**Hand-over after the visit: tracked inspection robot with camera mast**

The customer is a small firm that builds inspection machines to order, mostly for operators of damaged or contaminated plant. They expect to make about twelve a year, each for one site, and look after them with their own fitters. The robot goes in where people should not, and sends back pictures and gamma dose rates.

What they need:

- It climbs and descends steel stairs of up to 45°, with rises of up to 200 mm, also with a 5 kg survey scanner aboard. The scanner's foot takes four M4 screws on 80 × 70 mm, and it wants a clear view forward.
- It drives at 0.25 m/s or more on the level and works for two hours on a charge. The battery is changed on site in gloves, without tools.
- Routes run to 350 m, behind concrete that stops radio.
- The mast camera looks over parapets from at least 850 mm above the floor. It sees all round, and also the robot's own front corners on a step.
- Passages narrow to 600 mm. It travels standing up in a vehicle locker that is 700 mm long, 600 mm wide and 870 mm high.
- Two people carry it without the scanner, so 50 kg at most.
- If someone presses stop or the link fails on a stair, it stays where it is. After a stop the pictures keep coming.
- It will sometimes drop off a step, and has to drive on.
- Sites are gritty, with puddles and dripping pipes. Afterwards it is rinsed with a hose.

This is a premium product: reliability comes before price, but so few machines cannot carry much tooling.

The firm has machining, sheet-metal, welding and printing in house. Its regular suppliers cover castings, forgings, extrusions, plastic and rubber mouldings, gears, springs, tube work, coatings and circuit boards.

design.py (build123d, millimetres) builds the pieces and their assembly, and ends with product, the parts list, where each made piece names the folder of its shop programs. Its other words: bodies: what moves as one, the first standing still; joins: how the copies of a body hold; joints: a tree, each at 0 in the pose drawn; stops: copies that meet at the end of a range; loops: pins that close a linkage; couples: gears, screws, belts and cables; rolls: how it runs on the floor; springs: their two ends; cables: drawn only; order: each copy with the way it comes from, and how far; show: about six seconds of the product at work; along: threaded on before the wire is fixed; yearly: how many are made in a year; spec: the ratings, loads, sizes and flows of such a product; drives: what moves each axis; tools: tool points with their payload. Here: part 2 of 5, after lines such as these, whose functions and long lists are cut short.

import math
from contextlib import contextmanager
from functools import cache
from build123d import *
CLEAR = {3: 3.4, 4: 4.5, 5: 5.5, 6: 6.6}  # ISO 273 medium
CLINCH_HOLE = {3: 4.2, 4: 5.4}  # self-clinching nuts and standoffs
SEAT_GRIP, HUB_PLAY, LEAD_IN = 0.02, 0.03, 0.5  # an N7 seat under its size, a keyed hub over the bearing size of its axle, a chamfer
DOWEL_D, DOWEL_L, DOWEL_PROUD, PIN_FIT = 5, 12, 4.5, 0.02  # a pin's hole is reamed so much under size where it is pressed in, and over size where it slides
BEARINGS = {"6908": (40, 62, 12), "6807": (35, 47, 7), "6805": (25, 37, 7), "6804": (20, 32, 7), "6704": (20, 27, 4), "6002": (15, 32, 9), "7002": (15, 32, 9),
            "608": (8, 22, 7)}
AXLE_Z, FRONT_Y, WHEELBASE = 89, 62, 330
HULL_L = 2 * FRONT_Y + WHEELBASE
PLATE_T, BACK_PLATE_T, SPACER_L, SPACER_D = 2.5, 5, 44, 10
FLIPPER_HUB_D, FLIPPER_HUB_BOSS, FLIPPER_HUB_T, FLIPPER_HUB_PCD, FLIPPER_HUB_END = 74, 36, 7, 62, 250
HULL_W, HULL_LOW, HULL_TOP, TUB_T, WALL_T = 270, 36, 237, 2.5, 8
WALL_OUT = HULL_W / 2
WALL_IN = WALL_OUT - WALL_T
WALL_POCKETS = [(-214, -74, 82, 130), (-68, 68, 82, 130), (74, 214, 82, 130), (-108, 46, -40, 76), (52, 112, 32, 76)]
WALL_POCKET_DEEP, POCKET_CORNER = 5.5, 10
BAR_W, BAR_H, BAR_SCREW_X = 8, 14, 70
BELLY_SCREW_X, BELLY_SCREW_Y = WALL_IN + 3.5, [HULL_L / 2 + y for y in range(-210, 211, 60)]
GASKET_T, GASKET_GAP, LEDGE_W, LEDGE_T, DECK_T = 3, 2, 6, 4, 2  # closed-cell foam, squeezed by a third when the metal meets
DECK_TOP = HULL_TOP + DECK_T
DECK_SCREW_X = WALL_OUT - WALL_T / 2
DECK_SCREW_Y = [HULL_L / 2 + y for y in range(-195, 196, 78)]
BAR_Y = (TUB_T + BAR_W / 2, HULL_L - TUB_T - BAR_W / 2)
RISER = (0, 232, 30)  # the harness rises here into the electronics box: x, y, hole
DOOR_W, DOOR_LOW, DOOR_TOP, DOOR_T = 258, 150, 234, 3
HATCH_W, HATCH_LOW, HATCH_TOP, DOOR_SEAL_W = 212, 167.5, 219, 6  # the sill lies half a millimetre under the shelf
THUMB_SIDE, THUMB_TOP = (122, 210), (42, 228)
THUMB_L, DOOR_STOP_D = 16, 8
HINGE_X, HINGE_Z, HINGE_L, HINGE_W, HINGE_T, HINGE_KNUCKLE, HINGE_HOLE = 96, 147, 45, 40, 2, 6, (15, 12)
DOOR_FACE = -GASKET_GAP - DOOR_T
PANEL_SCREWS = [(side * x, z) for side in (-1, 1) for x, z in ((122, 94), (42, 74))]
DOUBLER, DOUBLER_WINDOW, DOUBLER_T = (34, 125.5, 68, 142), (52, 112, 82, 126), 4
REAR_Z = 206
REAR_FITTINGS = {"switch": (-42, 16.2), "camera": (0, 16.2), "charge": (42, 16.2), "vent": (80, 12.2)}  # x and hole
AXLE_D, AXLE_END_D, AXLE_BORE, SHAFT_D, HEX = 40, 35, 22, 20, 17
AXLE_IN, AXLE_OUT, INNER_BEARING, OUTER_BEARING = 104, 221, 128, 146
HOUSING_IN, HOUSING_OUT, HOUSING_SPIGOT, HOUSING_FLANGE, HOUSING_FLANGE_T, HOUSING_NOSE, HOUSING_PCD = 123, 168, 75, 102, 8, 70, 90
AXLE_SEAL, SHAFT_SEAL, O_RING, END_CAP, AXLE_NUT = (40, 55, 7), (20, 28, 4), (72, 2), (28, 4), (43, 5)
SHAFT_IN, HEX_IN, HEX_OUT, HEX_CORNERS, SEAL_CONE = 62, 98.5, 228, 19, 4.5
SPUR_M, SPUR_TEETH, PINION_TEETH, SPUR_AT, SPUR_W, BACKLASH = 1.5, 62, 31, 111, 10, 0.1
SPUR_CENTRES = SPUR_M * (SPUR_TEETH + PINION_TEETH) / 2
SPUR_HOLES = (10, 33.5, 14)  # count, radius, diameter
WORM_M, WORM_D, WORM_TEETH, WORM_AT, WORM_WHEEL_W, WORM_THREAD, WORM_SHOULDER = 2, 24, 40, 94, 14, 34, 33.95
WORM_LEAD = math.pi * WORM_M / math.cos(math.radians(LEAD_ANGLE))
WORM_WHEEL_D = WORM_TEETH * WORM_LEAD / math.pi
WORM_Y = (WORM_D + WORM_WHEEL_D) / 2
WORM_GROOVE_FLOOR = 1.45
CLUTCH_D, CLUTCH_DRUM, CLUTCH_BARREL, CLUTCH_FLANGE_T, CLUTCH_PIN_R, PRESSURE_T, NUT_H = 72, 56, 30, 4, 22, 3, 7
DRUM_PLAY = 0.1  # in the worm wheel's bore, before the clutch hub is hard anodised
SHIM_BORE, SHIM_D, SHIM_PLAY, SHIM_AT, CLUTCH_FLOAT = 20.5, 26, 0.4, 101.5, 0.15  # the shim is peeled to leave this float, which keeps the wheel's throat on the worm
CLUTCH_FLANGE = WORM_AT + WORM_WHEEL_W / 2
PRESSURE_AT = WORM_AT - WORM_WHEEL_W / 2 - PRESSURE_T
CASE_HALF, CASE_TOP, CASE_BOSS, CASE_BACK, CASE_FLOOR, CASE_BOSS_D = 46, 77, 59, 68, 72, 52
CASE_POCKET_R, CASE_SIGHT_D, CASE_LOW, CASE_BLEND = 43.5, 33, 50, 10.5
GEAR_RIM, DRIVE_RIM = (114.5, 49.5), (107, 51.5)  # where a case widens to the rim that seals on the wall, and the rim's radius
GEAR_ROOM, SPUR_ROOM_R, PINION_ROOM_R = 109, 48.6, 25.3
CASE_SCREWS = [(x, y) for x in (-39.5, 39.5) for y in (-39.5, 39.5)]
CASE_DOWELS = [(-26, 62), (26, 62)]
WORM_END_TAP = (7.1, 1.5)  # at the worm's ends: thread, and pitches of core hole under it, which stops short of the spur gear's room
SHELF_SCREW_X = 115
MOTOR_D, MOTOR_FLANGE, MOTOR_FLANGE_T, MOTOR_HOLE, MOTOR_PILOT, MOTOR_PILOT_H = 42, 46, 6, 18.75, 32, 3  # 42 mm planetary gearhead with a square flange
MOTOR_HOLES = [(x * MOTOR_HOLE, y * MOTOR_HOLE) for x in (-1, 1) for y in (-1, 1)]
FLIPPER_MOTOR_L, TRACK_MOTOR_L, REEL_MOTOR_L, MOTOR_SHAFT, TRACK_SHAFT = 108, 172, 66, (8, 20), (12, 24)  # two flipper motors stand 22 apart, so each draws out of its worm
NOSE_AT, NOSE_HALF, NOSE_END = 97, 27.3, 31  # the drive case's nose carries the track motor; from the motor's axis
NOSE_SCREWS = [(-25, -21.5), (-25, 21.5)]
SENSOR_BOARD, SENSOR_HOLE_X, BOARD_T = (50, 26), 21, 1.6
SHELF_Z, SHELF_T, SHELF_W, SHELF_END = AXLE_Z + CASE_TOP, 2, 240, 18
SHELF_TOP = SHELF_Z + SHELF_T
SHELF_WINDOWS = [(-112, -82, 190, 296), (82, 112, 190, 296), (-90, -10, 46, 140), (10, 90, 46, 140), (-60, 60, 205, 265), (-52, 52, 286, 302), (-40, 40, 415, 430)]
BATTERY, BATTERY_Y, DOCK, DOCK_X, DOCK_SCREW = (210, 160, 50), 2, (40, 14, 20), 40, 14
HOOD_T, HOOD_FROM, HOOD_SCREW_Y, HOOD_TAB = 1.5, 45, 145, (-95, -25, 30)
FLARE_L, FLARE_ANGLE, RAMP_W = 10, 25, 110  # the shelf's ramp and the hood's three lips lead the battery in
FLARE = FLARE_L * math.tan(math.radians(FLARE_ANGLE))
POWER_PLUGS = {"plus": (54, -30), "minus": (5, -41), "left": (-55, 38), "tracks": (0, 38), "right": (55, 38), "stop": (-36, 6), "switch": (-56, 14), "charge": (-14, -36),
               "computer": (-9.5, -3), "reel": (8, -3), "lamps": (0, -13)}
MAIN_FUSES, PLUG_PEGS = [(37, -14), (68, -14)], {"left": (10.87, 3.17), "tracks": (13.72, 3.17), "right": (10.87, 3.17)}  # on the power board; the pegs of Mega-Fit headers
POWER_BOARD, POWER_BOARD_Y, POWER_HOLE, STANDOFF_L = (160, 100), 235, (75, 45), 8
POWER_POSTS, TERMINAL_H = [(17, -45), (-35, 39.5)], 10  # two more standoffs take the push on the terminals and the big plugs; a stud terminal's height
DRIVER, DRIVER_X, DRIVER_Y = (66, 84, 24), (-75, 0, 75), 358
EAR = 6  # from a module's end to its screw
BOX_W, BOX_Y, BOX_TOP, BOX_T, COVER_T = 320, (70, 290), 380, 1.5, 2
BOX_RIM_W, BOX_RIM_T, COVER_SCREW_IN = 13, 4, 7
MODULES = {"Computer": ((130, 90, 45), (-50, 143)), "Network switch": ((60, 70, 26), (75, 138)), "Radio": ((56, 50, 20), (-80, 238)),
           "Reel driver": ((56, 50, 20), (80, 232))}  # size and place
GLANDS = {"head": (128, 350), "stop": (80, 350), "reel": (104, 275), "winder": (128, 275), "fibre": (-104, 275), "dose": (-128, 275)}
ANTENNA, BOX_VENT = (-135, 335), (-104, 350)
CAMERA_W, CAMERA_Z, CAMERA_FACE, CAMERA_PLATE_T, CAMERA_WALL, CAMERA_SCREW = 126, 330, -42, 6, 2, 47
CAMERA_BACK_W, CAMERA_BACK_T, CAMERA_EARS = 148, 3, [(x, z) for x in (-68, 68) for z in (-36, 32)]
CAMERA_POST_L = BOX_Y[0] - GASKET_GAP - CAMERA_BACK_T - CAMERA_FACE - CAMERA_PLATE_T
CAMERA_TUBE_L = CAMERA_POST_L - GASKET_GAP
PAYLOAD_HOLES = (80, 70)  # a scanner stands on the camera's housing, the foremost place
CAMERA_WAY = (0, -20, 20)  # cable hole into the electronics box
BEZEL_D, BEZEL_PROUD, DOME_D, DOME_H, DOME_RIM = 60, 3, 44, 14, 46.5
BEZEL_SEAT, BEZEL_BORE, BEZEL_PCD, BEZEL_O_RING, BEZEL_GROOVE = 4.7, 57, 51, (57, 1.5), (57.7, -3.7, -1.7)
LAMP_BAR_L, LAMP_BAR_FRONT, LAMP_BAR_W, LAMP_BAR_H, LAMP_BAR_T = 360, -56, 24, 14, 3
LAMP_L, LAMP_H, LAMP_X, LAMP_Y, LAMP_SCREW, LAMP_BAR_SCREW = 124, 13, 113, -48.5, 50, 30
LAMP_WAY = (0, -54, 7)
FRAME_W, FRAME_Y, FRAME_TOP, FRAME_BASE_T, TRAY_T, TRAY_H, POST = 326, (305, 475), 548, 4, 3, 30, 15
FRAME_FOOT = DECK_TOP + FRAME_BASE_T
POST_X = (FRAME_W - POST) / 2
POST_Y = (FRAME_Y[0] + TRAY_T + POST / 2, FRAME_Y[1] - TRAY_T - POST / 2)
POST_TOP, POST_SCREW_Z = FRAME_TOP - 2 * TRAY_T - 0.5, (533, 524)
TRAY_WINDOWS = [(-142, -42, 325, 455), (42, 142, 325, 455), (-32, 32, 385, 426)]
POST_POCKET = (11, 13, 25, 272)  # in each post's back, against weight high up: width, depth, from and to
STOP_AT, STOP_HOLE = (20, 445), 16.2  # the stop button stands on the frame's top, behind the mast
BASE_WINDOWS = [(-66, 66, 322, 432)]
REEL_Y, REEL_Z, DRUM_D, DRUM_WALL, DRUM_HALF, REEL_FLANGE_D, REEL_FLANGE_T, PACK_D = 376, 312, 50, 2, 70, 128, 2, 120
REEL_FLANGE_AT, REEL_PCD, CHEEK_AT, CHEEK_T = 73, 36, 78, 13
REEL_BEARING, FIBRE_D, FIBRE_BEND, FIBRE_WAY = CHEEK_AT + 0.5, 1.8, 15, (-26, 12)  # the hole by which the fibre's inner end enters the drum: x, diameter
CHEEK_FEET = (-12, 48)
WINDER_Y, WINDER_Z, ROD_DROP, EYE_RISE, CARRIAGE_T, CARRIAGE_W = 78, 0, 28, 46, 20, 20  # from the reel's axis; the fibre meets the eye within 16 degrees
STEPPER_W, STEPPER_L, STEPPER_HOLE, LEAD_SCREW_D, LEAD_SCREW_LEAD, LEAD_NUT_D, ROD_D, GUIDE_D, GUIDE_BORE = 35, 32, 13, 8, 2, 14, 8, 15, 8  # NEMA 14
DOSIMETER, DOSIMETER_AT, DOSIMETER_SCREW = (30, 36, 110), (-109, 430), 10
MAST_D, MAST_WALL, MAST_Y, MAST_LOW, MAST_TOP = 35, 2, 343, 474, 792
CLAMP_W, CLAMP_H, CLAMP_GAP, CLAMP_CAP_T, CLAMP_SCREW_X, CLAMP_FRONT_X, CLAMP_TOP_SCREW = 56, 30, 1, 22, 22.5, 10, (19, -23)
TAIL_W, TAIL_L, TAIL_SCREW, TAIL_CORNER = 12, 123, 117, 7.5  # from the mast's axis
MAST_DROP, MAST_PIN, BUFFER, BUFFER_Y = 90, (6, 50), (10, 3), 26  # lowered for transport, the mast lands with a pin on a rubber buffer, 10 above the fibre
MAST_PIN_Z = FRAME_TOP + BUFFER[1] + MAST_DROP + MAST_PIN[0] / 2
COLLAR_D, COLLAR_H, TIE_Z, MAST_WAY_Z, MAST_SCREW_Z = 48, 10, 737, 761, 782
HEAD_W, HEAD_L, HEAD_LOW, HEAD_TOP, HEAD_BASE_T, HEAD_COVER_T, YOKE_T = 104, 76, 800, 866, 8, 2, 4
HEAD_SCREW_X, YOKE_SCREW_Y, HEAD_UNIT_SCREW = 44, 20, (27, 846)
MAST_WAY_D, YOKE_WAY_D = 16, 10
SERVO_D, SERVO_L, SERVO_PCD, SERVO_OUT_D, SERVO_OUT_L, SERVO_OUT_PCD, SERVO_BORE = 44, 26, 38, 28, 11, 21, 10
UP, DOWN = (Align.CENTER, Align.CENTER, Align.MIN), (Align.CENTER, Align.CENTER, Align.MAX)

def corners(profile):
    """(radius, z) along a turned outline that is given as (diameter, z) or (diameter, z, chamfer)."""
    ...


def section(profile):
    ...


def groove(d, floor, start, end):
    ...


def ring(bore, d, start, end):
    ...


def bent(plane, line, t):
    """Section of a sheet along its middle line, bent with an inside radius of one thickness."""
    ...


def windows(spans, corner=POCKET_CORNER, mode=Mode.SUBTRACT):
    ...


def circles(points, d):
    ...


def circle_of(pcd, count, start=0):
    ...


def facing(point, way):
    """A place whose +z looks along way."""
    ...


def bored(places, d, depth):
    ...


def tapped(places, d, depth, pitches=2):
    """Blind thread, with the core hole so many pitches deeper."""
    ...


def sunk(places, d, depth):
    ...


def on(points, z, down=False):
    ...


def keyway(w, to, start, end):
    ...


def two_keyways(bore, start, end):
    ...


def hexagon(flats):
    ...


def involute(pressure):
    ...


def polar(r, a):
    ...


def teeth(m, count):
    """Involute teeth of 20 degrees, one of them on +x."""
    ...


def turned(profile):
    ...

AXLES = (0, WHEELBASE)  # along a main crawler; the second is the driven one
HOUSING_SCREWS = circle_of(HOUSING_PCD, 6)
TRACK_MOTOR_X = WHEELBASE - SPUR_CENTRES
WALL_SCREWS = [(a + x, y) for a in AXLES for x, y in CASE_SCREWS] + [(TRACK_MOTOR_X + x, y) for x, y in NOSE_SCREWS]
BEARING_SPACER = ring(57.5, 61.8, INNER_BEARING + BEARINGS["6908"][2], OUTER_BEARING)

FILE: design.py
def make_bearing_spacer():
    """Between the outer rings, as wide as the axle's collar between the inner ones."""
    return turned(BEARING_SPACER)


SHAFT_OUT, MAGNET = FLIPPER_HUB_END - 0.5, (6, 3)
HEX_PLAY = 0.06
WAIST = [(SHAFT_D, AXLE_IN + 10), (HEX, AXLE_IN + 15), (HEX, AXLE_OUT - 13), (SHAFT_D, AXLE_OUT - 8)]  # between the bearing and the seal
SEAL_LEAD_IN = [(HEX_CORNERS, HEX_IN - 3), (HEX - 0.2, HEX_IN - 0.5), (HEX - 0.2, HEX_IN + 0.5), (SHAFT_D, HEX_IN + 0.5 + SEAL_CONE)]
FLIPPER_SHAFT = [(0, SHAFT_IN), (HEX_CORNERS, SHAFT_IN, 1.5), *SEAL_LEAD_IN, *WAIST, (SHAFT_D, SHAFT_OUT, 2), (0, SHAFT_OUT)]


def make_flipper_shaft():
    """The inner hexagon passes the seal with its corners turned off, and runs out into a neck; from there a 20 degree cone opens the lip and finds the bearing."""
    with BuildPart() as part:
        revolve(section(FLIPPER_SHAFT), Axis.Z)
        for start, end in ((SHAFT_IN, HEX_IN), (HEX_OUT, SHAFT_OUT)):
            with BuildSketch(Plane.XY.offset(start)):
                Circle(SHAFT_D)
                add(hexagon(HEX - HEX_PLAY), mode=Mode.SUBTRACT)
            extrude(amount=end - start, mode=Mode.SUBTRACT)
        bored(on([(0, 0)], SHAFT_IN, True), MAGNET[0] + 0.1, MAGNET[1])
        tapped(on([(0, 0)], SHAFT_OUT), 6, 14)
    return part.part


SPUR_GEAR = [(AXLE_D + HUB_PLAY, SPUR_AT, 0.5), (SPUR_M * (SPUR_TEETH + 2), SPUR_AT), (SPUR_M * (SPUR_TEETH + 2), SPUR_AT + SPUR_W), (49, SPUR_AT + SPUR_W),
             (49, INNER_BEARING, 0.5), (AXLE_D + HUB_PLAY, INNER_BEARING, 0.5)]


def cut_teeth(m, count, start, width):
    with BuildSketch(Plane.XY.offset(start)) as gaps:
        Circle(m * (count / 2 + 2))
        add(teeth(m, count), mode=Mode.SUBTRACT)
    extrude(gaps.sketch, width, dir=(0, 0, 1), mode=Mode.SUBTRACT)


def make_spur_gear():
    with BuildPart() as part:
        revolve(section(SPUR_GEAR), Axis.Z)
        cut_teeth(SPUR_M, SPUR_TEETH, SPUR_AT, SPUR_W)
        bored(on(circle_of(2 * SPUR_HOLES[1], SPUR_HOLES[0]), SPUR_AT + SPUR_W), SPUR_HOLES[2], SPUR_W)
        two_keyways(AXLE_D, SPUR_AT, INNER_BEARING)
    return part.part


PINION_AT, PINION_W, PINION_HUB, PINION_KEY = SPUR_AT - 1, SPUR_W + 1.5, NOSE_AT + MOTOR_PILOT_H + 0.5, (4, 7.8)  # DIN 6885 4 x 4
JOURNAL_D, JOURNAL_SEAT, JOURNAL_L = BEARINGS["6704"]
PINION_END = WALL_IN + JOURNAL_L
PINION = [(TRACK_SHAFT[0], PINION_HUB, 0.5), (22, PINION_HUB, 0.5), (22, PINION_AT), (SPUR_M * (PINION_TEETH + 2), PINION_AT), (SPUR_M * (PINION_TEETH + 2), PINION_AT + PINION_W),
          (22, PINION_AT + PINION_W), (22, WALL_IN), (JOURNAL_D, WALL_IN), (JOURNAL_D, PINION_END, 0.3), (TRACK_SHAFT[0], PINION_END, 0.3)]


def make_pinion():
    """Its outer end runs in a bearing in the hull's wall, which takes most of the tooth load off the gearhead."""
    with BuildPart() as part:
        revolve(section(PINION), Axis.Z)
        cut_teeth(SPUR_M, PINION_TEETH, PINION_AT, PINION_W)
        keyway(*PINION_KEY, PINION_HUB, PINION_END)
    return part.part


WORM_END, WORM_TIP, WORM_ROOT, MOTOR_KEY = WORM_SHOULDER + 8.55, WORM_D + 2 * WORM_M, WORM_D - 2.5 * WORM_M, (3, 5.4)  # DIN 6885 3 x 3
WORM_SOCKET, WORM_KEYWAY = 22, 17
WORM = [(0, -WORM_END), (15, -WORM_END, 0.5), (15, -WORM_SHOULDER), (18.6, -WORM_SHOULDER), (18.6, -WORM_THREAD / 2), (WORM_TIP, -WORM_THREAD / 2, 2),
        (WORM_TIP, WORM_THREAD / 2, 2), (18.6, WORM_THREAD / 2),
        (18.6, WORM_SHOULDER), (15, WORM_SHOULDER), (15, WORM_END, 0.5), (0, WORM_END)]


def make_worm():
    """Right-handed, one start; at z = 0 the thread's crest lies on -x."""
    flank = (WORM_TIP + 1 - WORM_ROOT) / 2 * math.tan(math.radians(20))
    with BuildPart() as turn:
        with BuildLine():
            Helix(WORM_LEAD, WORM_LEAD, WORM_D / 2)
        sweep(section([(WORM_ROOT, -WORM_GROOVE_FLOOR / 2), (WORM_TIP + 1, -WORM_GROOVE_FLOOR / 2 - flank), (WORM_TIP + 1, WORM_GROOVE_FLOOR / 2 + flank),
                       (WORM_ROOT, WORM_GROOVE_FLOOR / 2)]), is_frenet=True)
    with BuildPart() as part:
        revolve(section(WORM), Axis.Z)
        for k in range(-4, 4):
            with Locations((0, 0, k * WORM_LEAD)):
                add(turn.part, mode=Mode.SUBTRACT)
        bored(on([(0, 0)], WORM_END), MOTOR_SHAFT[0], WORM_SOCKET)
        keyway(*MOTOR_KEY, WORM_END - WORM_KEYWAY, WORM_END)
    return part.part


WORM_WHEEL_TIP = WORM_WHEEL_D + 2.75 * WORM_M


def worm_gap(z):
    """Section of a tooth gap at z from the wheel's middle: each flank is the involute that rolls on the worm's flank there."""
    r, worm_r, rise, slope = WORM_WHEEL_D / 2, WORM_D / 2, WORM_LEAD / 2 / math.pi, math.tan(math.radians(20))
    reach, root = math.hypot(worm_r, z), WORM_Y - math.sqrt((WORM_TIP / 2 + WORM_M / 4) ** 2 - z**2)
    half = (WORM_LEAD - WORM_GROOVE_FLOOR + BACKLASH) / 2 - (reach - WORM_ROOT / 2) * slope
    flanks = []
    for side in (-1, 1):
        pressure = math.atan(slope * worm_r / reach + side * rise * z / reach**2)
        pitch_point = (rise * math.atan2(z, worm_r) + side * half) / r - side * involute(pressure)
        radii = [root + (WORM_WHEEL_TIP / 2 + 0.2 - root) * k / 4 for k in range(5)]
        flanks.append([polar(at, pitch_point + side * involute(math.acos(min(r * math.cos(pressure) / at, 1)))) for at in radii])
    with BuildSketch(Plane.XY.offset(z)) as gap:
        with BuildLine():
            for points in flanks:
                Spline(*points)
            for k in (0, -1):
                Line(flanks[0][k], flanks[1][k])
        make_face()
    return gap.sketch


def make_worm_wheel():
    """Throated, so that it meets the worm along lines; a gap lies on +x. Its faces are the clutch's friction faces."""
    with BuildPart() as gap:
        loft([worm_gap((WORM_WHEEL_W + 0.2) * k / 4) for k in range(-2, 3)])
    with BuildPart() as part:
        with BuildSketch(Plane.XZ):
            windows([(CLUTCH_DRUM / 2, WORM_WHEEL_TIP / 2, -WORM_WHEEL_W / 2, WORM_WHEEL_W / 2)], 0.3, Mode.ADD)
            circles([(WORM_Y, 0)], WORM_D - 2 * WORM_M)
        revolve(axis=Axis.Z)
        with PolarLocations(0, WORM_TEETH):
            add(gap.part, mode=Mode.SUBTRACT)
    return part.part


CLUTCH_IN, CLUTCH_OUT, DRUM_AT = CASE_FLOOR - 7.5, CLUTCH_FLANGE + CLUTCH_FLANGE_T, PRESSURE_AT + PRESSURE_T + 0.5
CLUTCH_THREAD, CLUTCH_PINS, CLUTCH_PIN_AT = (CASE_FLOOR, DRUM_AT - 2.5), circle_of(2 * CLUTCH_PIN_R, 2), PRESSURE_AT + 0.3
RELIEF_D, RELIEF_AT = 43, AXLE_IN - 1  # clears the hollow axle
CLUTCH_HUB = [(HEX, CLUTCH_IN), (25, CLUTCH_IN, 0.5), (25, CASE_FLOOR), (CLUTCH_BARREL - 0.05, CASE_FLOOR, 1.1), *groove(CLUTCH_BARREL - 0.05, 27.6, CLUTCH_THREAD[1], DRUM_AT),
              (CLUTCH_DRUM - DRUM_PLAY, DRUM_AT, 0.5), (CLUTCH_DRUM - DRUM_PLAY, CLUTCH_FLANGE), (CLUTCH_D, CLUTCH_FLANGE), (CLUTCH_D, CLUTCH_OUT, 0.5), (RELIEF_D, CLUTCH_OUT),
              (RELIEF_D, RELIEF_AT), (SHIM_D + SHIM_PLAY, RELIEF_AT, 0.3), (SHIM_D + SHIM_PLAY, SHIM_AT), (21, SHIM_AT), (21, HEX_IN - 1), (HEX, HEX_IN - 1)]


def make_clutch_hub():
    """A wet clutch without linings: the worm wheel is clamped between the flange and the pressure plate, which two pins drive."""
    with BuildPart() as part:
        revolve(section(CLUTCH_HUB), Axis.Z)
        extrude(hexagon(HEX), AXLE_IN, mode=Mode.SUBTRACT)
        bored(on(CLUTCH_PINS, DRUM_AT, True), DOWEL_D - PIN_FIT, CLUTCH_PIN_AT + DOWEL_L + 1 - DRUM_AT)
    return part.part


def make_pressure_plate():
    with BuildPart() as part:
        with BuildSketch():
            Circle(CLUTCH_D / 2)
            circles([(0, 0)], CLUTCH_BARREL + 0.4)
            circles(CLUTCH_PINS, DOWEL_D + 0.1)
        extrude(amount=PRESSURE_T)
    return part.part


def worm_end(side):
    """The case's face at one end of the worm; +z points out of it."""
    return Plane((side * CASE_HALF, WORM_Y, WORM_AT), x_dir=(0, 1, 0), z_dir=(side, 0, 0)).location


SENSOR_SCREWS = [(-SENSOR_HOLE_X, 0), (SENSOR_HOLE_X, 0)]


SHELF_TAP, GREASE_PLUG = [facing((0, CASE_TOP, z), (0, 1, 0)) for z in (SHELF_SCREW_X, WORM_AT)]
NOSE = Pos(-SPUR_CENTRES, 0, 0)


def case_outline(rim_r=0, nose=False):
    """Round below, except at the rim, where the lower screws need corners."""
    with BuildSketch() as outline:
        windows([(-CASE_HALF, CASE_HALF, -CASE_HALF, CASE_TOP)], 3, Mode.ADD)
        if not rim_r:
            Rectangle(2 * CASE_HALF, CASE_HALF, align=(Align.CENTER, Align.MAX), mode=Mode.SUBTRACT)
        Circle(rim_r or CASE_HALF)
        if nose:
            windows([(-SPUR_CENTRES - NOSE_END, 0, -NOSE_HALF, NOSE_HALF)], 5, Mode.ADD)
        offset(amount=CASE_BLEND)
        offset(amount=-CASE_BLEND)
        with Locations((0, -CASE_LOW)):
            Rectangle(2 * CASE_HALF, CASE_HALF, align=(Align.CENTER, Align.MAX), mode=Mode.SUBTRACT)
    return outline.sketch


def case(*layers):
    """The hull's wall shuts it, on flange sealant. It is filled through its plug with semi-fluid grease up to the axle: the clutch runs in it, and the wheel carries it to the worm."""
    with BuildPart() as part:
        for start, outline in ((CASE_BACK, case_outline()), *layers):
            with BuildSketch(Plane.XY.offset(start)):
                add(outline)
            extrude(amount=WALL_IN - start)
        with Locations((0, 0, CASE_BOSS)):
            Cylinder(CASE_BOSS_D / 2, CASE_BACK - CASE_BOSS, align=UP)
        for d, floor in ((2 * CASE_POCKET_R, CASE_FLOOR), (BEARINGS["6805"][1] - SEAT_GRIP, CASE_FLOOR - 7), (CASE_SIGHT_D, CASE_BOSS)):
            bored(on([(0, 0)], WALL_IN), d, WALL_IN - floor)
        bored([worm_end(1)], MOTOR_PILOT, 2 * CASE_HALF)
        tapped([worm_end(side) * p for side in (-1, 1) for p in on(MOTOR_HOLES, 0)], 4, *WORM_END_TAP)
        tapped(on(CASE_SCREWS, WALL_IN), 5, 8.5)
        bored(on(CASE_DOWELS, WALL_IN), DOWEL_D + PIN_FIT, DOWEL_PROUD + 2)
        tapped(on(SENSOR_SCREWS, CASE_BOSS, True), 3, 6)
        tapped([SHELF_TAP], 4, 10)
        bored([GREASE_PLUG], 6, CASE_TOP - WORM_Y)
    return part.part


def make_gear_case():
    return case((GEAR_RIM[0], case_outline(GEAR_RIM[1])))


def make_drive_case():
    """The gear case of a driven axle: it also holds the spur gear and the pinion, in the same grease."""
    with BuildPart() as part:
        add(case((NOSE_AT, case_outline(nose=True)), (DRIVE_RIM[0], case_outline(DRIVE_RIM[1], nose=True))))
        with Locations((-CASE_HALF, NOSE_HALF, NOSE_AT)):  # the flipper motor's flange stands in this corner
            Box(CASE_HALF, CASE_HALF, WALL_IN - NOSE_AT, align=(Align.MAX, Align.MIN, Align.MIN), mode=Mode.SUBTRACT)
        for place, r in ((Pos(), SPUR_ROOM_R), (NOSE, PINION_ROOM_R)):
            bored([place * Pos(0, 0, WALL_IN)], 2 * r, WALL_IN - GEAR_ROOM)
        bored([NOSE * Pos(0, 0, GEAR_ROOM)], MOTOR_PILOT, GEAR_ROOM - NOSE_AT)
        tapped([NOSE * p for p in on(MOTOR_HOLES, NOSE_AT, True)], 4, 8)
        tapped([NOSE * p for p in on(NOSE_SCREWS, WALL_IN)], 5, 8.5)
    return part.part


WORM_CAP_T = 4


def make_worm_cap():
    """Takes the worm's thrust on the outer ring of the far bearing; the gearhead's pilot takes it on the near one."""
    with BuildPart() as part:
        with BuildSketch():
            RectangleRounded(MOTOR_FLANGE + 2, MOTOR_FLANGE + 2, 4)
        extrude(amount=WORM_CAP_T)
        Cylinder(MOTOR_PILOT / 2 - 0.02, MOTOR_PILOT_H, align=DOWN)
        chamfer(part.edges().sort_by(Axis.Z)[0], LEAD_IN)
        bored(on([(0, 0)], -MOTOR_PILOT_H, True), 26, MOTOR_PILOT_H)
        sunk(on(MOTOR_HOLES, WORM_CAP_T), 4, WORM_CAP_T)
    return part.part


def board(size, holes):
    with BuildPart() as part:
        with BuildSketch():
            Rectangle(*size)
            circles(holes, 3.2)
        extrude(amount=BOARD_T)
    return part.part


def make_angle_sensor_board():
    return board(SENSOR_BOARD, SENSOR_SCREWS)


# ================================================================ hull
def front(y, x=0, z=0):
    """A place on a face that looks forward: its x is the robot's, its y points up."""
    return Plane((x, y, z), x_dir=(1, 0, 0), z_dir=(0, -1, 0)).location


def rear(y, x=0, z=0):
    return Plane((x, y, z), x_dir=(-1, 0, 0), z_dir=(0, 1, 0)).location


def flank(x, y=0, z=0, side=1):
    """A place on a face that looks to the right (side 1) or left (-1); its y points up."""
    return Plane((x, y, z), x_dir=(0, side, 0), z_dir=(side, 0, 0)).location


def both(*points):
    return [(side * x, y) for side in (-1, 1) for x, y in points]


HINGE_SCREWS = [(x + dx, HINGE_Z + HINGE_HOLE[1]) for x in (-HINGE_X, HINGE_X) for dx in (-HINGE_HOLE[0], HINGE_HOLE[0])]
PAD_SCREWS = [(x, HINGE_Z - HINGE_HOLE[1]) for x, _ in HINGE_SCREWS]
DOUBLER_SCREWS = [p for p in PANEL_SCREWS + PAD_SCREWS if p[0] > 0]
THUMB_SCREWS = both(THUMB_SIDE, THUMB_TOP)
HATCH = [(-HATCH_W / 2, HATCH_W / 2, HATCH_LOW, HATCH_TOP)]
DECK_SCREWS = both(*[(DECK_SCREW_X, y) for y in DECK_SCREW_Y], *[(BAR_SCREW_X, y) for y in BAR_Y])
BELLY_SCREWS = on(both(*[(BELLY_SCREW_X, y) for y in BELLY_SCREW_Y]), HULL_LOW, True)


def make_hull_tub():
    """Front panel, belly and rear panel in one bent sheet."""
    near, far, low = TUB_T / 2, HULL_L - TUB_T / 2, HULL_LOW + TUB_T / 2
    with BuildPart() as part:
        extrude(bent(Plane.YZ, [(near, HULL_TOP), (near, low), (far, low), (far, HULL_TOP)], TUB_T), HULL_W / 2, both=True)
        with BuildSketch(Plane.XZ):
            windows(HATCH, 2, Mode.ADD)
        extrude(amount=-TUB_T, mode=Mode.SUBTRACT)
        for points, d in ((both(THUMB_SIDE), CLINCH_HOLE[4]), (both(THUMB_TOP), CLEAR[4]), (PAD_SCREWS, CLEAR[3])):
            bored([front(0, *p) for p in points], d, TUB_T)
        sunk([front(0, *p) for p in PANEL_SCREWS] + BELLY_SCREWS, 3, TUB_T)
        for x, d in REAR_FITTINGS.values():
            bored([rear(HULL_L, x, REAR_Z)], d, TUB_T)
    return part.part


WALL_DOWELS = [(a + x, y) for a in AXLES for x, y in CASE_DOWELS]
PINION_SEAT = [(JOURNAL_SEAT, WALL_T), END_CAP]  # from outside; the back plate holds the cap in, and the cap the bearing
WALL_LOW, WALL_TOP = HULL_LOW + TUB_T - AXLE_Z, HULL_TOP - AXLE_Z
BAR_ENDS = [(y - FRONT_Y, WALL_TOP - BAR_H / 2) for y in BAR_Y]
WALL_TOP_TAPS = [facing((y - FRONT_Y, WALL_TOP, DECK_SCREW_X), (0, 1, 0)) for y in DECK_SCREW_Y]
WALL_LOW_TAPS = [facing((y - FRONT_Y, WALL_LOW, BELLY_SCREW_X), (0, -1, 0)) for y in BELLY_SCREW_Y]


def make_hull_wall():
    """The drives seat on one face and the axles on the other, so both are milled parallel, and it is not welded: it is bedded in adhesive sealant and screwed."""
    with BuildPart() as part:
        with BuildSketch(Plane.XY.offset(WALL_IN)) as outline:
            with Locations((WHEELBASE / 2, (WALL_LOW + WALL_TOP) / 2)):
                Rectangle(HULL_L - 2 * TUB_T, WALL_TOP - WALL_LOW)
            fillet(outline.vertices().group_by(Axis.Y)[0], TUB_T)
            circles([(a, 0) for a in AXLES], HOUSING_SPIGOT)
            circles(WALL_SCREWS, CLEAR[5])
            circles(BAR_ENDS, CLEAR[4])
            circles([(a + x, y) for a in AXLES for x, y in HOUSING_SCREWS], 5)
        extrude(amount=WALL_T)
        chamfer([e for e in part.edges().group_by(Axis.Z)[-1] if abs(e.length - math.pi * HOUSING_SPIGOT) < 0.1], 2 * LEAD_IN)  # for the O-ring
        with BuildSketch(Plane.XY.offset(WALL_IN)):
            with Locations((WHEELBASE / 2, 0)):
                windows(WALL_POCKETS, mode=Mode.ADD)
        extrude(amount=WALL_POCKET_DEEP, mode=Mode.SUBTRACT)
        bored(on(WALL_DOWELS, WALL_OUT), DOWEL_D - PIN_FIT, WALL_T)
        for d, depth in PINION_SEAT:
            bored(on([(TRACK_MOTOR_X, 0)], WALL_OUT), d, depth)
        tapped(WALL_TOP_TAPS, 4, 12)
        tapped(WALL_LOW_TAPS, 3, 7)
    return part.part


BAR_TAPS = [flank(side * WALL_IN, 0, -BAR_H / 2, side) for side in (-1, 1)]


def make_hull_bar():
    """Stiffens the panel's upper edge, ties the walls together and takes the deck's and the door's screws."""
    with BuildPart() as part:
        Box(2 * WALL_IN, BAR_W, BAR_H, align=DOWN)
        tapped(on(both((BAR_SCREW_X, 0)), 0) + BAR_TAPS, 4, 10)
        bored([front(-BAR_W / 2, x, z - HULL_TOP) for x, z in both(THUMB_TOP)], 4, BAR_W)
    return part.part


def make_panel_doubler():
    """Backs one side of the front panel, and carries a hinge's threads; the other is the same piece turned over."""
    with BuildPart() as part:
        with BuildSketch():
            windows([DOUBLER], 3, Mode.ADD)
            windows([DOUBLER_WINDOW])
            circles(DOUBLER_SCREWS, 3)
        extrude(amount=DOUBLER_T)
    return part.part


def border(w, length, wide, t):
    with BuildPart() as part:
        with BuildSketch():
            RectangleRounded(w, length, 2)
            RectangleRounded(w - 2 * wide, length - 2 * wide, 2, mode=Mode.SUBTRACT)
        extrude(amount=t)
    return part.part


HULL_MOUTH = (2 * WALL_IN, HULL_L - 2 * (TUB_T + BAR_W))


def make_seal_ledge():
    """Carries the deck's gasket inside the row of screws."""
    return border(*HULL_MOUTH, LEDGE_W, LEDGE_T)


def make_deck_gasket():
    return border(*HULL_MOUTH, LEDGE_W, GASKET_T)


def make_deck():
    with BuildPart() as part:
        with BuildSketch():
            windows([(-WALL_OUT, WALL_OUT, 0, HULL_L)], 2, Mode.ADD)
            circles(DECK_SCREWS, CLEAR[4])
            circles([RISER[:2]], RISER[2])
        extrude(amount=DECK_T)
    return part.part


DOOR = [(-DOOR_W / 2, DOOR_W / 2, DOOR_LOW, DOOR_TOP)]


def make_battery_door():
    with BuildPart() as part:
        with BuildSketch():
            windows(DOOR, 2, Mode.ADD)
            circles(THUMB_SCREWS, CLEAR[4])
            circles(HINGE_SCREWS, 3)
        extrude(amount=DOOR_T)
    return part.part

def make_door_gasket():
    """Narrow, with an ear round each thumb screw, so that fingers can squeeze it."""
    w, ear = DOOR_SEAL_W, DOOR_STOP_D + DOOR_SEAL_W
    with BuildPart() as part:
        with BuildSketch():
            windows([(-HATCH_W / 2 - w, HATCH_W / 2 + w, HATCH_LOW - w, HATCH_TOP + w)], w, Mode.ADD)
            windows([(-DOOR_W / 2, DOOR_W / 2, THUMB_SIDE[1] - ear / 2, THUMB_SIDE[1] + ear / 2)], 4, Mode.ADD)
            windows([(x - ear / 2, x + ear / 2, HATCH_TOP - w, DOOR_TOP) for x, _ in both(THUMB_TOP)], 4, Mode.ADD)
            windows(HATCH, 2)
            circles(THUMB_SCREWS, DOOR_STOP_D - 0.3)
        extrude(amount=GASKET_T)
    return part.part


DOOR_PAD, DOOR_PAD_Z = (120, 10, 6), SHELF_TOP + 37  # presses the battery into its dock, above its grip


def make_door_pad():
    with BuildPart() as part:
        Box(*DOOR_PAD, align=UP)
    return part.part


def make_hinge_pad():
    with BuildPart() as part:
        with BuildSketch():
            RectangleRounded(HINGE_L, 2 * (HINGE_W / 2 - HINGE_HOLE[1]), 1)
            circles(both((HINGE_HOLE[0], 0)), CLEAR[3])
        extrude(amount=-DOOR_FACE)
    return part.part


def ears(size, x=0, y=0):
    return [(x, y + side * (size[1] / 2 + EAR)) for side in (-1, 1)]


SHELF_SCREWS = both((SHELF_SCREW_X, FRONT_Y), (SHELF_SCREW_X, FRONT_Y + WHEELBASE))
HOOD_NUTS = both((SHELF_SCREW_X, HOOD_SCREW_Y))
POWER_HOLES = both(POWER_HOLE, (POWER_HOLE[0], -POWER_HOLE[1])) + POWER_POSTS
POWER_SCREWS = [(x, POWER_BOARD_Y + y) for x, y in POWER_HOLES]
DOCK_Y = BATTERY_Y + BATTERY[1] + DOCK[1] / 2
DOCK_SCREWS = [(DOCK_X + x, DOCK_Y) for x in (-DOCK_SCREW, DOCK_SCREW)]
DRIVER_SCREWS = [p for x in DRIVER_X for p in ears(DRIVER, x, DRIVER_Y)]


def make_shelf():
    knee = SHELF_END + FLARE_L
    with BuildPart() as part:
        with BuildSketch():
            windows([(-SHELF_W / 2, SHELF_W / 2, knee + 2 * SHELF_T, HULL_L - SHELF_END)], 4, Mode.ADD)
            windows(SHELF_WINDOWS)
            circles(SHELF_SCREWS, CLEAR[5])
            circles(HOOD_NUTS, CLINCH_HOLE[4])
            circles(DOCK_SCREWS, CLEAR[3])
            circles(POWER_SCREWS + DRIVER_SCREWS, CLINCH_HOLE[3])
        extrude(amount=SHELF_T)
        extrude(bent(Plane.YZ, [(SHELF_END, SHELF_T / 2 - FLARE), (knee, SHELF_T / 2), (knee + 2 * SHELF_T, SHELF_T / 2)], SHELF_T), RAMP_W / 2, both=True)
    return part.part


def make_battery_hood():
    """The pack slides in under it, up to the tab at its end."""
    x, top, end = BATTERY[0] / 2 + 0.5 + HOOD_T / 2, BATTERY[2] + 0.5 + HOOD_T / 2, BATTERY_Y + BATTERY[1]
    with BuildPart() as part:
        hat = [(-SHELF_W / 2, HOOD_T / 2), (-x, HOOD_T / 2), (-x, top), (x, top), (x, HOOD_T / 2), (SHELF_W / 2, HOOD_T / 2)]
        extrude(bent(Plane.XZ.offset(-HOOD_FROM), hat, HOOD_T), end - 4 * HOOD_T - HOOD_FROM, dir=(0, 1, 0))
        lip = [(HOOD_FROM, 0), (HOOD_FROM - 2 * HOOD_T, 0), (HOOD_FROM - 2 * HOOD_T - FLARE_L, FLARE)]
        extrude(bent(Plane.YZ, [(y, top + out) for y, out in lip], HOOD_T), x - 6 * HOOD_T, both=True)
        for side in (-1, 1):
            extrude(bent(Plane.XY.offset(6 * HOOD_T), [(side * (x + out), y) for y, out in lip], HOOD_T), top - 12 * HOOD_T, dir=(0, 0, 1))
        tab = [(end - 4 * HOOD_T, top), (end + HOOD_T / 2, top), (end + HOOD_T / 2, top - HOOD_TAB[2])]
        extrude(bent(Plane.YZ.offset(HOOD_TAB[0]), tab, HOOD_T), HOOD_TAB[1] - HOOD_TAB[0], dir=(1, 0, 0))
        bored(on(both((SHELF_SCREW_X, FRONT_Y)) + HOOD_NUTS, HOOD_T), CLEAR[5], HOOD_T)
    return part.part


def make_power_board():
    with BuildPart() as part:
        add(board(POWER_BOARD, POWER_HOLES))
        bored([Pos(*POWER_PLUGS[name]) * peg for name, point in PLUG_PEGS.items() for peg in on(both(point), BOARD_T)], 3, BOARD_T)
        bored(on(MAIN_FUSES, BOARD_T), 2.4, BOARD_T)
    return part.part


# ================================================================ electronics box, front camera, lamps
# The hull's seams are sealed, the box's are welded, and both shut on gaskets; the head only sheds drips and spray
BOX_L, BOX_MIDDLE, BOX_FLOOR, BOX_RIM = BOX_Y[1] - BOX_Y[0], sum(BOX_Y) / 2, DECK_TOP + BOX_T, BOX_TOP - COVER_T - GASKET_GAP
BOX_DECK_SCREWS = [p for p in DECK_SCREWS if BOX_Y[0] < p[1] < BOX_Y[1]]
MODULE_SCREWS = [p for size, place in MODULES.values() for p in ears(size, *place)]
COVER_SCREWS = [(i / 3 * (BOX_W / 2 - COVER_SCREW_IN), j * (BOX_L / 2 - COVER_SCREW_IN)) for i in (-3, -1, 1, 3) for j in (-1, 0, 1) if j or abs(i) == 3]
GLAND_HOLE = 12.2  # M12 bulkhead fittings


def make_box_base():
    """Front wall, floor and rear wall in one bent sheet."""
    near, far, low = BOX_Y[0] + BOX_T / 2, BOX_Y[1] - BOX_T / 2, DECK_TOP + BOX_T / 2
    with BuildPart() as part:
        extrude(bent(Plane.YZ, [(near, BOX_RIM), (near, low), (far, low), (far, BOX_RIM)], BOX_T), BOX_W / 2, both=True)
        for points, d in ((BOX_DECK_SCREWS, CLEAR[4]), (MODULE_SCREWS, CLINCH_HOLE[3]), ([RISER[:2]], RISER[2])):
            bored(on(points, BOX_FLOOR), d, BOX_T)
        bored([front(BOX_Y[0], x, CAMERA_Z + z) for x, z in CAMERA_EARS], CLINCH_HOLE[4], BOX_T)
        bored([front(BOX_Y[0], CAMERA_WAY[0], CAMERA_Z + CAMERA_WAY[1])], CAMERA_WAY[2], BOX_T)
        bored([rear(BOX_Y[1], *p) for p in (*GLANDS.values(), ANTENNA, BOX_VENT)], GLAND_HOLE, BOX_T)
    return part.part


def make_box_side():
    with BuildPart() as part:
        with BuildSketch() as outline:
            Rectangle(BOX_L - 2 * BOX_T, BOX_RIM - BOX_FLOOR, align=(Align.CENTER, Align.MIN))
            fillet(outline.vertices().group_by(Axis.Y)[0], BOX_T)
        extrude(amount=BOX_T)
    return part.part


BOX_MOUTH = (BOX_W - 2 * (BOX_T + BOX_RIM_W), BOX_L - 2 * (BOX_T + BOX_RIM_W), 2)


def make_box_rim():
    """Carries the cover's gasket and threads, and stiffens the wall that carries the camera."""
    with BuildPart() as part:
        with BuildSketch():
            Rectangle(BOX_W - 2 * BOX_T, BOX_L - 2 * BOX_T)
            RectangleRounded(*BOX_MOUTH, mode=Mode.SUBTRACT)
            circles(COVER_SCREWS, 4)
        extrude(amount=BOX_RIM_T)
    return part.part


def make_box_cover():
    with BuildPart() as part:
        with BuildSketch():
            RectangleRounded(BOX_W, BOX_L, 2)
            circles(COVER_SCREWS, CLEAR[4])
        extrude(amount=COVER_T)
    return part.part


def make_cover_gasket():
    with BuildPart() as part:
        with BuildSketch():
            RectangleRounded(BOX_W - 1, BOX_L - 1, 2)
            RectangleRounded(*BOX_MOUTH, mode=Mode.SUBTRACT)
            circles(COVER_SCREWS, DOOR_STOP_D - 0.3)
        extrude(amount=GASKET_T)
    return part.part


CAMERA_SCREWS = both((CAMERA_SCREW, CAMERA_SCREW), (CAMERA_SCREW, -CAMERA_SCREW))
BEZEL_SCREWS = circle_of(BEZEL_PCD, 4, 45)


def make_camera_back_plate():
    with BuildPart() as part:
        with BuildSketch():
            RectangleRounded(CAMERA_W, CAMERA_W, CAMERA_WALL)
            windows([(-CAMERA_BACK_W / 2, CAMERA_BACK_W / 2, CAMERA_EARS[0][1] - 10, CAMERA_EARS[1][1] + 10)], 3, Mode.ADD)
            circles(CAMERA_EARS, CLEAR[4])
            circles([CAMERA_WAY[:2]], CAMERA_WAY[2])
        extrude(amount=CAMERA_BACK_T)
        sunk(on(CAMERA_SCREWS, 0, True), 4, CAMERA_BACK_T)
    return part.part


PAYLOAD_NUTS = [facing((i * PAYLOAD_HOLES[0] / 2, CAMERA_W / 2, (CAMERA_TUBE_L + j * PAYLOAD_HOLES[1]) / 2), (0, 1, 0)) for i in (-1, 1) for j in (-1, 1)]


def make_camera_tube():
    with BuildPart() as part:
        with BuildSketch():
            RectangleRounded(CAMERA_W, CAMERA_W, CAMERA_WALL)
            Rectangle(CAMERA_W - 2 * CAMERA_WALL, CAMERA_W - 2 * CAMERA_WALL, mode=Mode.SUBTRACT)
        extrude(amount=CAMERA_TUBE_L)
        bored(PAYLOAD_NUTS, CLINCH_HOLE[4], CAMERA_WALL)
    return part.part


def make_camera_gasket():
    return border(CAMERA_W, CAMERA_W, 2 * CAMERA_WALL, GASKET_T)


def make_camera_back_gasket():
    """Between the camera's housing and the box, round the cable hole and the four screws."""
    (x, low), (_, high) = CAMERA_EARS[2:]
    w = CAMERA_BACK_W / 2 - x
    with BuildPart() as part:
        with BuildSketch():
            windows([(-x - w, x + w, low - w, high + w)], 3, Mode.ADD)
            windows([(w - x, x - w, low, high)], 3)
            circles(CAMERA_EARS, DOOR_STOP_D - 0.3)
        extrude(amount=GASKET_T)
    return part.part


CAMERA_POST = [(0, 0), (SPACER_D, 0, 0.3), (SPACER_D, CAMERA_POST_L, 0.3), (0, CAMERA_POST_L)]


def make_camera_post():
    with BuildPart() as part:
        revolve(section(CAMERA_POST), Axis.Z)
        tapped(on([(0, 0)], CAMERA_POST_L) + on([(0, 0)], 0, True), 4, 11)
    return part.part


def make_camera_front_plate():
    with BuildPart() as part:
        with BuildSketch():
            RectangleRounded(CAMERA_W, CAMERA_W, CAMERA_WALL)
            circles([(0, 0)], BEZEL_BORE)
            circles(CAMERA_SCREWS, CLEAR[4])
            circles([LAMP_WAY[:2]], LAMP_WAY[2])
        extrude(amount=CAMERA_PLATE_T)
        bored(on([(0, 0)], CAMERA_PLATE_T), BEZEL_D, BEZEL_SEAT)
        chamfer(part.edges().filter_by(GeomType.CIRCLE).group_by(Axis.Z)[-1].sort_by(SortBy.RADIUS)[-1], LEAD_IN)  # for the O-ring
        tapped([facing((x, -CAMERA_W / 2, CAMERA_PLATE_T / 2), (0, -1, 0)) for x in (-LAMP_BAR_SCREW, LAMP_BAR_SCREW)], 3, 8)
    return part.part


BEZEL_BACK = 0.2 - CAMERA_PLATE_T  # short of the plate's back, so that the camera's screws clamp it
BEZEL_FIT = BEZEL_D - 0.06
BEZEL = [(DOME_D - 3, BEZEL_BACK), (BEZEL_BORE - 0.5, BEZEL_BACK, 0.3), (BEZEL_BORE - 0.5, -BEZEL_SEAT), (BEZEL_FIT, -BEZEL_SEAT, 0.3), *groove(BEZEL_FIT, *BEZEL_GROOVE),
         (BEZEL_FIT, BEZEL_PROUD, 1), (DOME_RIM + 0.2, BEZEL_PROUD, 0.3), (DOME_RIM + 0.2, 0.5), (DOME_D - 3, 0.5)]


def make_bezel():
    with BuildPart() as part:
        revolve(section(BEZEL), Axis.Z)
        tapped(on(BEZEL_SCREWS, BEZEL_BACK, True), 3, 5.8)
    return part.part


LAMP_SCREWS = both((LAMP_X - LAMP_SCREW, LAMP_Y), (LAMP_X + LAMP_SCREW, LAMP_Y))
LAMP_BAR_SCREWS = both((LAMP_BAR_SCREW, CAMERA_FACE + CAMERA_PLATE_T / 2))
LAMP_BAR = [(LAMP_BAR_FRONT + y, -z) for y, z in ((0, 0), (0, LAMP_BAR_H), (LAMP_BAR_T, LAMP_BAR_H), (LAMP_BAR_T, LAMP_BAR_T), (LAMP_BAR_W, LAMP_BAR_T), (LAMP_BAR_W, 0))]  # extruded angle


def make_lamp_bar():
    with BuildPart() as part:
        with BuildSketch(Plane.YZ):
            Polygon(*LAMP_BAR, align=None)
        extrude(amount=LAMP_BAR_L / 2, both=True)
        bored(on(LAMP_SCREWS + LAMP_BAR_SCREWS, 0), CLEAR[3], LAMP_BAR_T)
    return part.part


# ================================================================ frame and reel
FRAME_DECK_SCREWS = [p for p in DECK_SCREWS if p[1] > FRAME_Y[0]]
POSTS = both(*[(POST_X, y) for y in POST_Y])
CHEEK_SCREWS = both(*[(CHEEK_AT + CHEEK_T / 2, REEL_Y + y) for y in CHEEK_FEET])
DOSIMETER_SCREWS = [(DOSIMETER_AT[0], DOSIMETER_AT[1] + side * DOSIMETER_SCREW) for side in (-1, 1)]


def make_frame_base():
    with BuildPart() as part:
        with BuildSketch():
            windows([(-FRAME_W / 2, FRAME_W / 2, *FRAME_Y)], 3, Mode.ADD)
            windows(BASE_WINDOWS)
            circles(FRAME_DECK_SCREWS, CLEAR[4])
            circles(POSTS, CLEAR[6])
        extrude(amount=FRAME_BASE_T)
        sunk(on(CHEEK_SCREWS + DOSIMETER_SCREWS, 0, True), 4, FRAME_BASE_T)
    return part.part


def post_pocket():
    w, _, start, end = POST_POCKET
    with BuildSketch(Plane(rear(POST / 2, 0, (start + end) / 2))) as slot:
        SlotOverall(end - start, w, rotation=90)
    return slot.sketch


def make_frame_post():
    with BuildPart() as part:
        Box(POST, POST, POST_TOP - FRAME_FOOT, align=UP)
        tapped(on([(0, 0)], 0, True), 6, 16)
        bored([front(-POST / 2, 0, z - FRAME_FOOT) for z in POST_SCREW_Z], 4, POST)
        extrude(post_pocket(), POST_POCKET[1], dir=(0, -1, 0), mode=Mode.SUBTRACT)
    return part.part


TRAY_SCREWS = both(*[(POST_X, z) for z in POST_SCREW_Z])
CLAMP_FRONT_SCREWS = both((CLAMP_FRONT_X, POST_SCREW_Z[0]))
CLAMP_TOP = FRAME_TOP - TRAY_T


def make_frame_top():
    near, far, top = FRAME_Y[0] + TRAY_T / 2, FRAME_Y[1] - TRAY_T / 2, FRAME_TOP - TRAY_T / 2
    with BuildPart() as part:
        extrude(bent(Plane.YZ, [(near, FRAME_TOP - TRAY_H), (near, top), (far, top), (far, FRAME_TOP - TRAY_H)], TRAY_T), FRAME_W / 2, both=True)
        with BuildSketch(Plane.XY.offset(FRAME_TOP)):
            windows(TRAY_WINDOWS, mode=Mode.ADD)
        extrude(amount=-TRAY_T, mode=Mode.SUBTRACT)
        bored(on([(0, MAST_Y)], FRAME_TOP), MAST_D + 1, TRAY_T)
        bored(on([STOP_AT], FRAME_TOP), STOP_HOLE, TRAY_T)
        bored(on([(x, MAST_Y + y) for x, y in both(CLAMP_TOP_SCREW)], FRAME_TOP), CLEAR[5], TRAY_T)
        bored(on([(0, MAST_Y + TAIL_SCREW)], FRAME_TOP), CLEAR[6], TRAY_T)  # wide, so that the clamp can close
        bored([front(FRAME_Y[0], *p) for p in TRAY_SCREWS + CLAMP_FRONT_SCREWS] + [rear(FRAME_Y[1], *p) for p in TRAY_SCREWS], CLEAR[4], TRAY_T)
    return part.part


STEPPER_HOLES = [(x * STEPPER_HOLE, y * STEPPER_HOLE) for x in (-1, 1) for y in (-1, 1)]
CHEEK_OUTLINE = (-26, WINDER_Y + 19, FRAME_FOOT - REEL_Z, 26)
CHEEK_WINDOWS = [(29, 58, -54, 14), (-16, 20, -54, -30)]


def make_reel_cheek():
    with BuildPart() as part:
        with BuildSketch():
            windows([CHEEK_OUTLINE], 4, Mode.ADD)
            windows(CHEEK_WINDOWS, 6)
            circles([(0, 0)], MOTOR_PILOT)
            circles(MOTOR_HOLES, 4)
            circles([(WINDER_Y, WINDER_Z)], BEARINGS["608"][1] - SEAT_GRIP / 2)
            circles([(WINDER_Y + x, WINDER_Z + y) for x, y in STEPPER_HOLES], 3)
            circles([(WINDER_Y, WINDER_Z - ROD_DROP)], ROD_D - 0.03)
        extrude(amount=CHEEK_T)
        tapped([facing((x, CHEEK_OUTLINE[2], CHEEK_T / 2), (0, -1, 0)) for x in CHEEK_FEET], 4, 10)
    return part.part


REEL_SCREWS = circle_of(REEL_PCD, 3, 30)
REEL_HUB = [(MOTOR_SHAFT[0], DRUM_HALF - 6), (DRUM_D - 2 * DRUM_WALL - 0.3, DRUM_HALF - 6, 0.5), (DRUM_D - 2 * DRUM_WALL - 0.3, DRUM_HALF), (DRUM_D, DRUM_HALF),
            (DRUM_D, REEL_FLANGE_AT), (19, REEL_FLANGE_AT),
            (19, REEL_BEARING), (15, REEL_BEARING), (15, REEL_BEARING + 8.5, 0.5), (MOTOR_SHAFT[0], REEL_BEARING + 8.5, 0.3)]


FIBRE_HOLE = rear(DRUM_D / 2, 0, FIBRE_WAY[0])


def make_reel_drum():
    with BuildPart() as part:
        revolve(section(ring(DRUM_D - 2 * DRUM_WALL, DRUM_D, -DRUM_HALF, DRUM_HALF)), Axis.Z)
        bored([FIBRE_HOLE], FIBRE_WAY[1], DRUM_D / 2)
    return part.part


def make_reel_hub():
    with BuildPart() as part:
        revolve(section(REEL_HUB), Axis.Z)
        keyway(*MOTOR_KEY, 0, CHEEK_AT + CHEEK_T)
        bored(on(REEL_SCREWS, REEL_FLANGE_AT), 3, REEL_FLANGE_AT)
    return part.part


def make_reel_flange():
    with BuildPart() as part:
        with BuildSketch():
            Circle(REEL_FLANGE_D / 2)
            circles([(0, 0)], 19.3)
            circles(REEL_SCREWS, CLEAR[3])
            circles(circle_of((DRUM_D + REEL_FLANGE_D) / 2, 6), 22)
        extrude(amount=REEL_FLANGE_T)
    return part.part


def make_winder_carriage():
    with BuildPart() as part:
        with BuildSketch():
            windows([(-CARRIAGE_W / 2, CARRIAGE_W / 2, -ROD_DROP - 9, EYE_RISE + 10)], 3, Mode.ADD)
            circles([(0, 0)], LEAD_NUT_D)
            circles([(0, -ROD_DROP)], ROD_D + 0.2)
        extrude(amount=CARRIAGE_T / 2, both=True)
        bored([flank(CARRIAGE_W / 2, EYE_RISE)], GUIDE_D, CARRIAGE_W)
    return part.part


GUIDE_END, GUIDE_MOUTH, GUIDE_RIM, GUIDE_ENTRY = -CARRIAGE_W - 2.5, 9, 1.5, 30  # its two ends, the radius of the bell's rim, and the angle of the inner flare
BELL_D = GUIDE_BORE + 2 * FIBRE_BEND
ENTRY_RISE, ENTRY_L = polar(FIBRE_BEND, math.radians(GUIDE_ENTRY))
BELL_RIM, BELL = ((BELL_D + 2 * GUIDE_RIM, GUIDE_MOUTH - GUIDE_RIM), (BELL_D, GUIDE_MOUTH)), ((BELL_D, GUIDE_MOUTH), (GUIDE_BORE, GUIDE_MOUTH - FIBRE_BEND))
ENTRY = (GUIDE_BORE, GUIDE_END + ENTRY_L), (BELL_D - 2 * ENTRY_RISE, GUIDE_END)
FIBRE_GUIDE = [ENTRY[1], (GUIDE_D - 0.4, GUIDE_END), (GUIDE_D + 0.6, -CARRIAGE_W - 0.5), (GUIDE_D + 0.6, -CARRIAGE_W - 0.1), (GUIDE_D + 0.08, -CARRIAGE_W - 0.1),
               (GUIDE_D + 0.08, 0), (BELL_RIM[0][0], 0, 0.5), BELL_RIM[0]]


def make_fibre_guide():
    """Both mouths are curved on the fibre's least bend, the outer one through a right angle, for a pull from any side; a barb keeps it in the carriage."""
    with BuildPart() as part:
        with BuildSketch(Plane.XZ):
            with BuildLine():
                Polyline(*corners(FIBRE_GUIDE))
                for ends, r in ((BELL_RIM, GUIDE_RIM), (BELL, FIBRE_BEND), (ENTRY, FIBRE_BEND)):
                    RadiusArc(*corners(ends), -r)
                Line(*corners((BELL[1], ENTRY[0])))
            make_face()
        revolve(axis=Axis.Z)
    return part.part


# ================================================================ mast and head
def make_mast():
    with BuildPart() as part:
        revolve(section(ring(MAST_D - 2 * MAST_WALL, MAST_D, MAST_LOW, MAST_TOP)), Axis.Z)
        bored([front(-MAST_D / 2, 0, MAST_SCREW_Z)], CLEAR[4], MAST_D)
        bored([rear(MAST_D / 2, 0, MAST_PIN_Z)], MAST_PIN[0] + 0.05, MAST_D)
        bored([flank(MAST_D / 2, 0, MAST_WAY_Z)], MAST_WAY_D, MAST_D / 2)
    return part.part


CLAMP_DEEP = MAST_Y - FRAME_Y[0] - TRAY_T
CLAMP_SCREWS = both((CLAMP_SCREW_X, -CLAMP_H / 2))


def clamp_half(y0, y1):
    with BuildSketch() as outline:
        windows([(-CLAMP_W / 2, CLAMP_W / 2, y0, y1)], 1, Mode.ADD)
        circles([(0, 0)], MAST_D)
    return outline.sketch


def make_mast_clamp():
    with BuildPart() as part:
        extrude(clamp_half(-CLAMP_DEEP, -CLAMP_GAP / 2), -CLAMP_H)
        with Locations((0, -CLAMP_DEEP, 0)):
            Box(2 * CLAMP_W, 2 * TRAY_T + 1, 2 * TRAY_T + 1, mode=Mode.SUBTRACT)  # clears the bend of the frame's top
        tapped([rear(-CLAMP_GAP / 2, *p) for p in CLAMP_SCREWS], 5, 12)
        tapped(on(both(CLAMP_TOP_SCREW), 0), 5, 11)
        tapped([front(-CLAMP_DEEP, x, z - CLAMP_TOP) for x, z in CLAMP_FRONT_SCREWS], 4, 11)
    return part.part


TAIL_SIDES = [(*sorted((side * TAIL_W / 2, side * (CLAMP_W / 2 + 2 * TAIL_CORNER))), CLAMP_CAP_T, TAIL_L + 2 * TAIL_CORNER) for side in (-1, 1)]


def make_mast_clamp_cap():
    """Its tail takes a push on the head to the frame's rear edge."""
    with BuildPart() as part:
        with BuildSketch():
            add(clamp_half(CLAMP_GAP / 2, TAIL_L))
            windows(TAIL_SIDES, TAIL_CORNER)
        extrude(amount=-CLAMP_H)
        bored([rear(CLAMP_CAP_T, *p) for p in CLAMP_SCREWS], CLEAR[5], CLAMP_CAP_T)
        tapped(on([(0, TAIL_SCREW)], 0), 5, 11)
    return part.part


SERVO_SCREWS, SERVO_OUT_SCREWS = circle_of(SERVO_PCD, 4, 45), circle_of(SERVO_OUT_PCD, 4, 45)
PAN_FACE = HEAD_LOW + HEAD_BASE_T
CAP_TOP, CAP_LOW = PAN_FACE - SERVO_OUT_L, MAST_TOP - 20
MAST_CAP = [(SERVO_BORE, CAP_LOW, 1), (MAST_D - 2 * MAST_WALL - 0.2, CAP_LOW, 1), (MAST_D - 2 * MAST_WALL - 0.2, MAST_TOP), (MAST_D, MAST_TOP), (MAST_D, CAP_TOP, 0.5),
            (SERVO_BORE, CAP_TOP)]


def make_mast_cap():
    with BuildPart() as part:
        revolve(section(MAST_CAP), Axis.Z)
        bored(on(SERVO_OUT_SCREWS, CAP_TOP), CLEAR[3], CAP_TOP - CAP_LOW)
        bored([front(-MAST_D / 2, 0, MAST_SCREW_Z)], 4, MAST_D)
    return part.part


HEAD_SCREWS = both((HEAD_SCREW_X, HEAD_LOW + HEAD_BASE_T / 2))
YOKE_SCREWS = both((YOKE_SCREW_Y, HEAD_LOW + HEAD_BASE_T / 2))
HEAD_HALF = HEAD_L / 2 - HEAD_COVER_T
COVER_TAPS = [face(y, *p) for face, y in ((front, -HEAD_HALF), (rear, HEAD_HALF)) for p in HEAD_SCREWS]
YOKE_TAPS = [flank(side * HEAD_W / 2, *p, side) for side in (-1, 1) for p in YOKE_SCREWS]


def make_head_base():
    with BuildPart() as part:
        with BuildSketch(Plane.XY.offset(HEAD_LOW)):
            RectangleRounded(HEAD_W, 2 * HEAD_HALF, 1)
            circles([(0, 0)], SERVO_OUT_D + 1)
            circles(SERVO_SCREWS, CLEAR[3])
        extrude(amount=HEAD_BASE_T)
        tapped(COVER_TAPS, 3, 8)
        tapped(YOKE_TAPS, 4, 10)
    return part.part
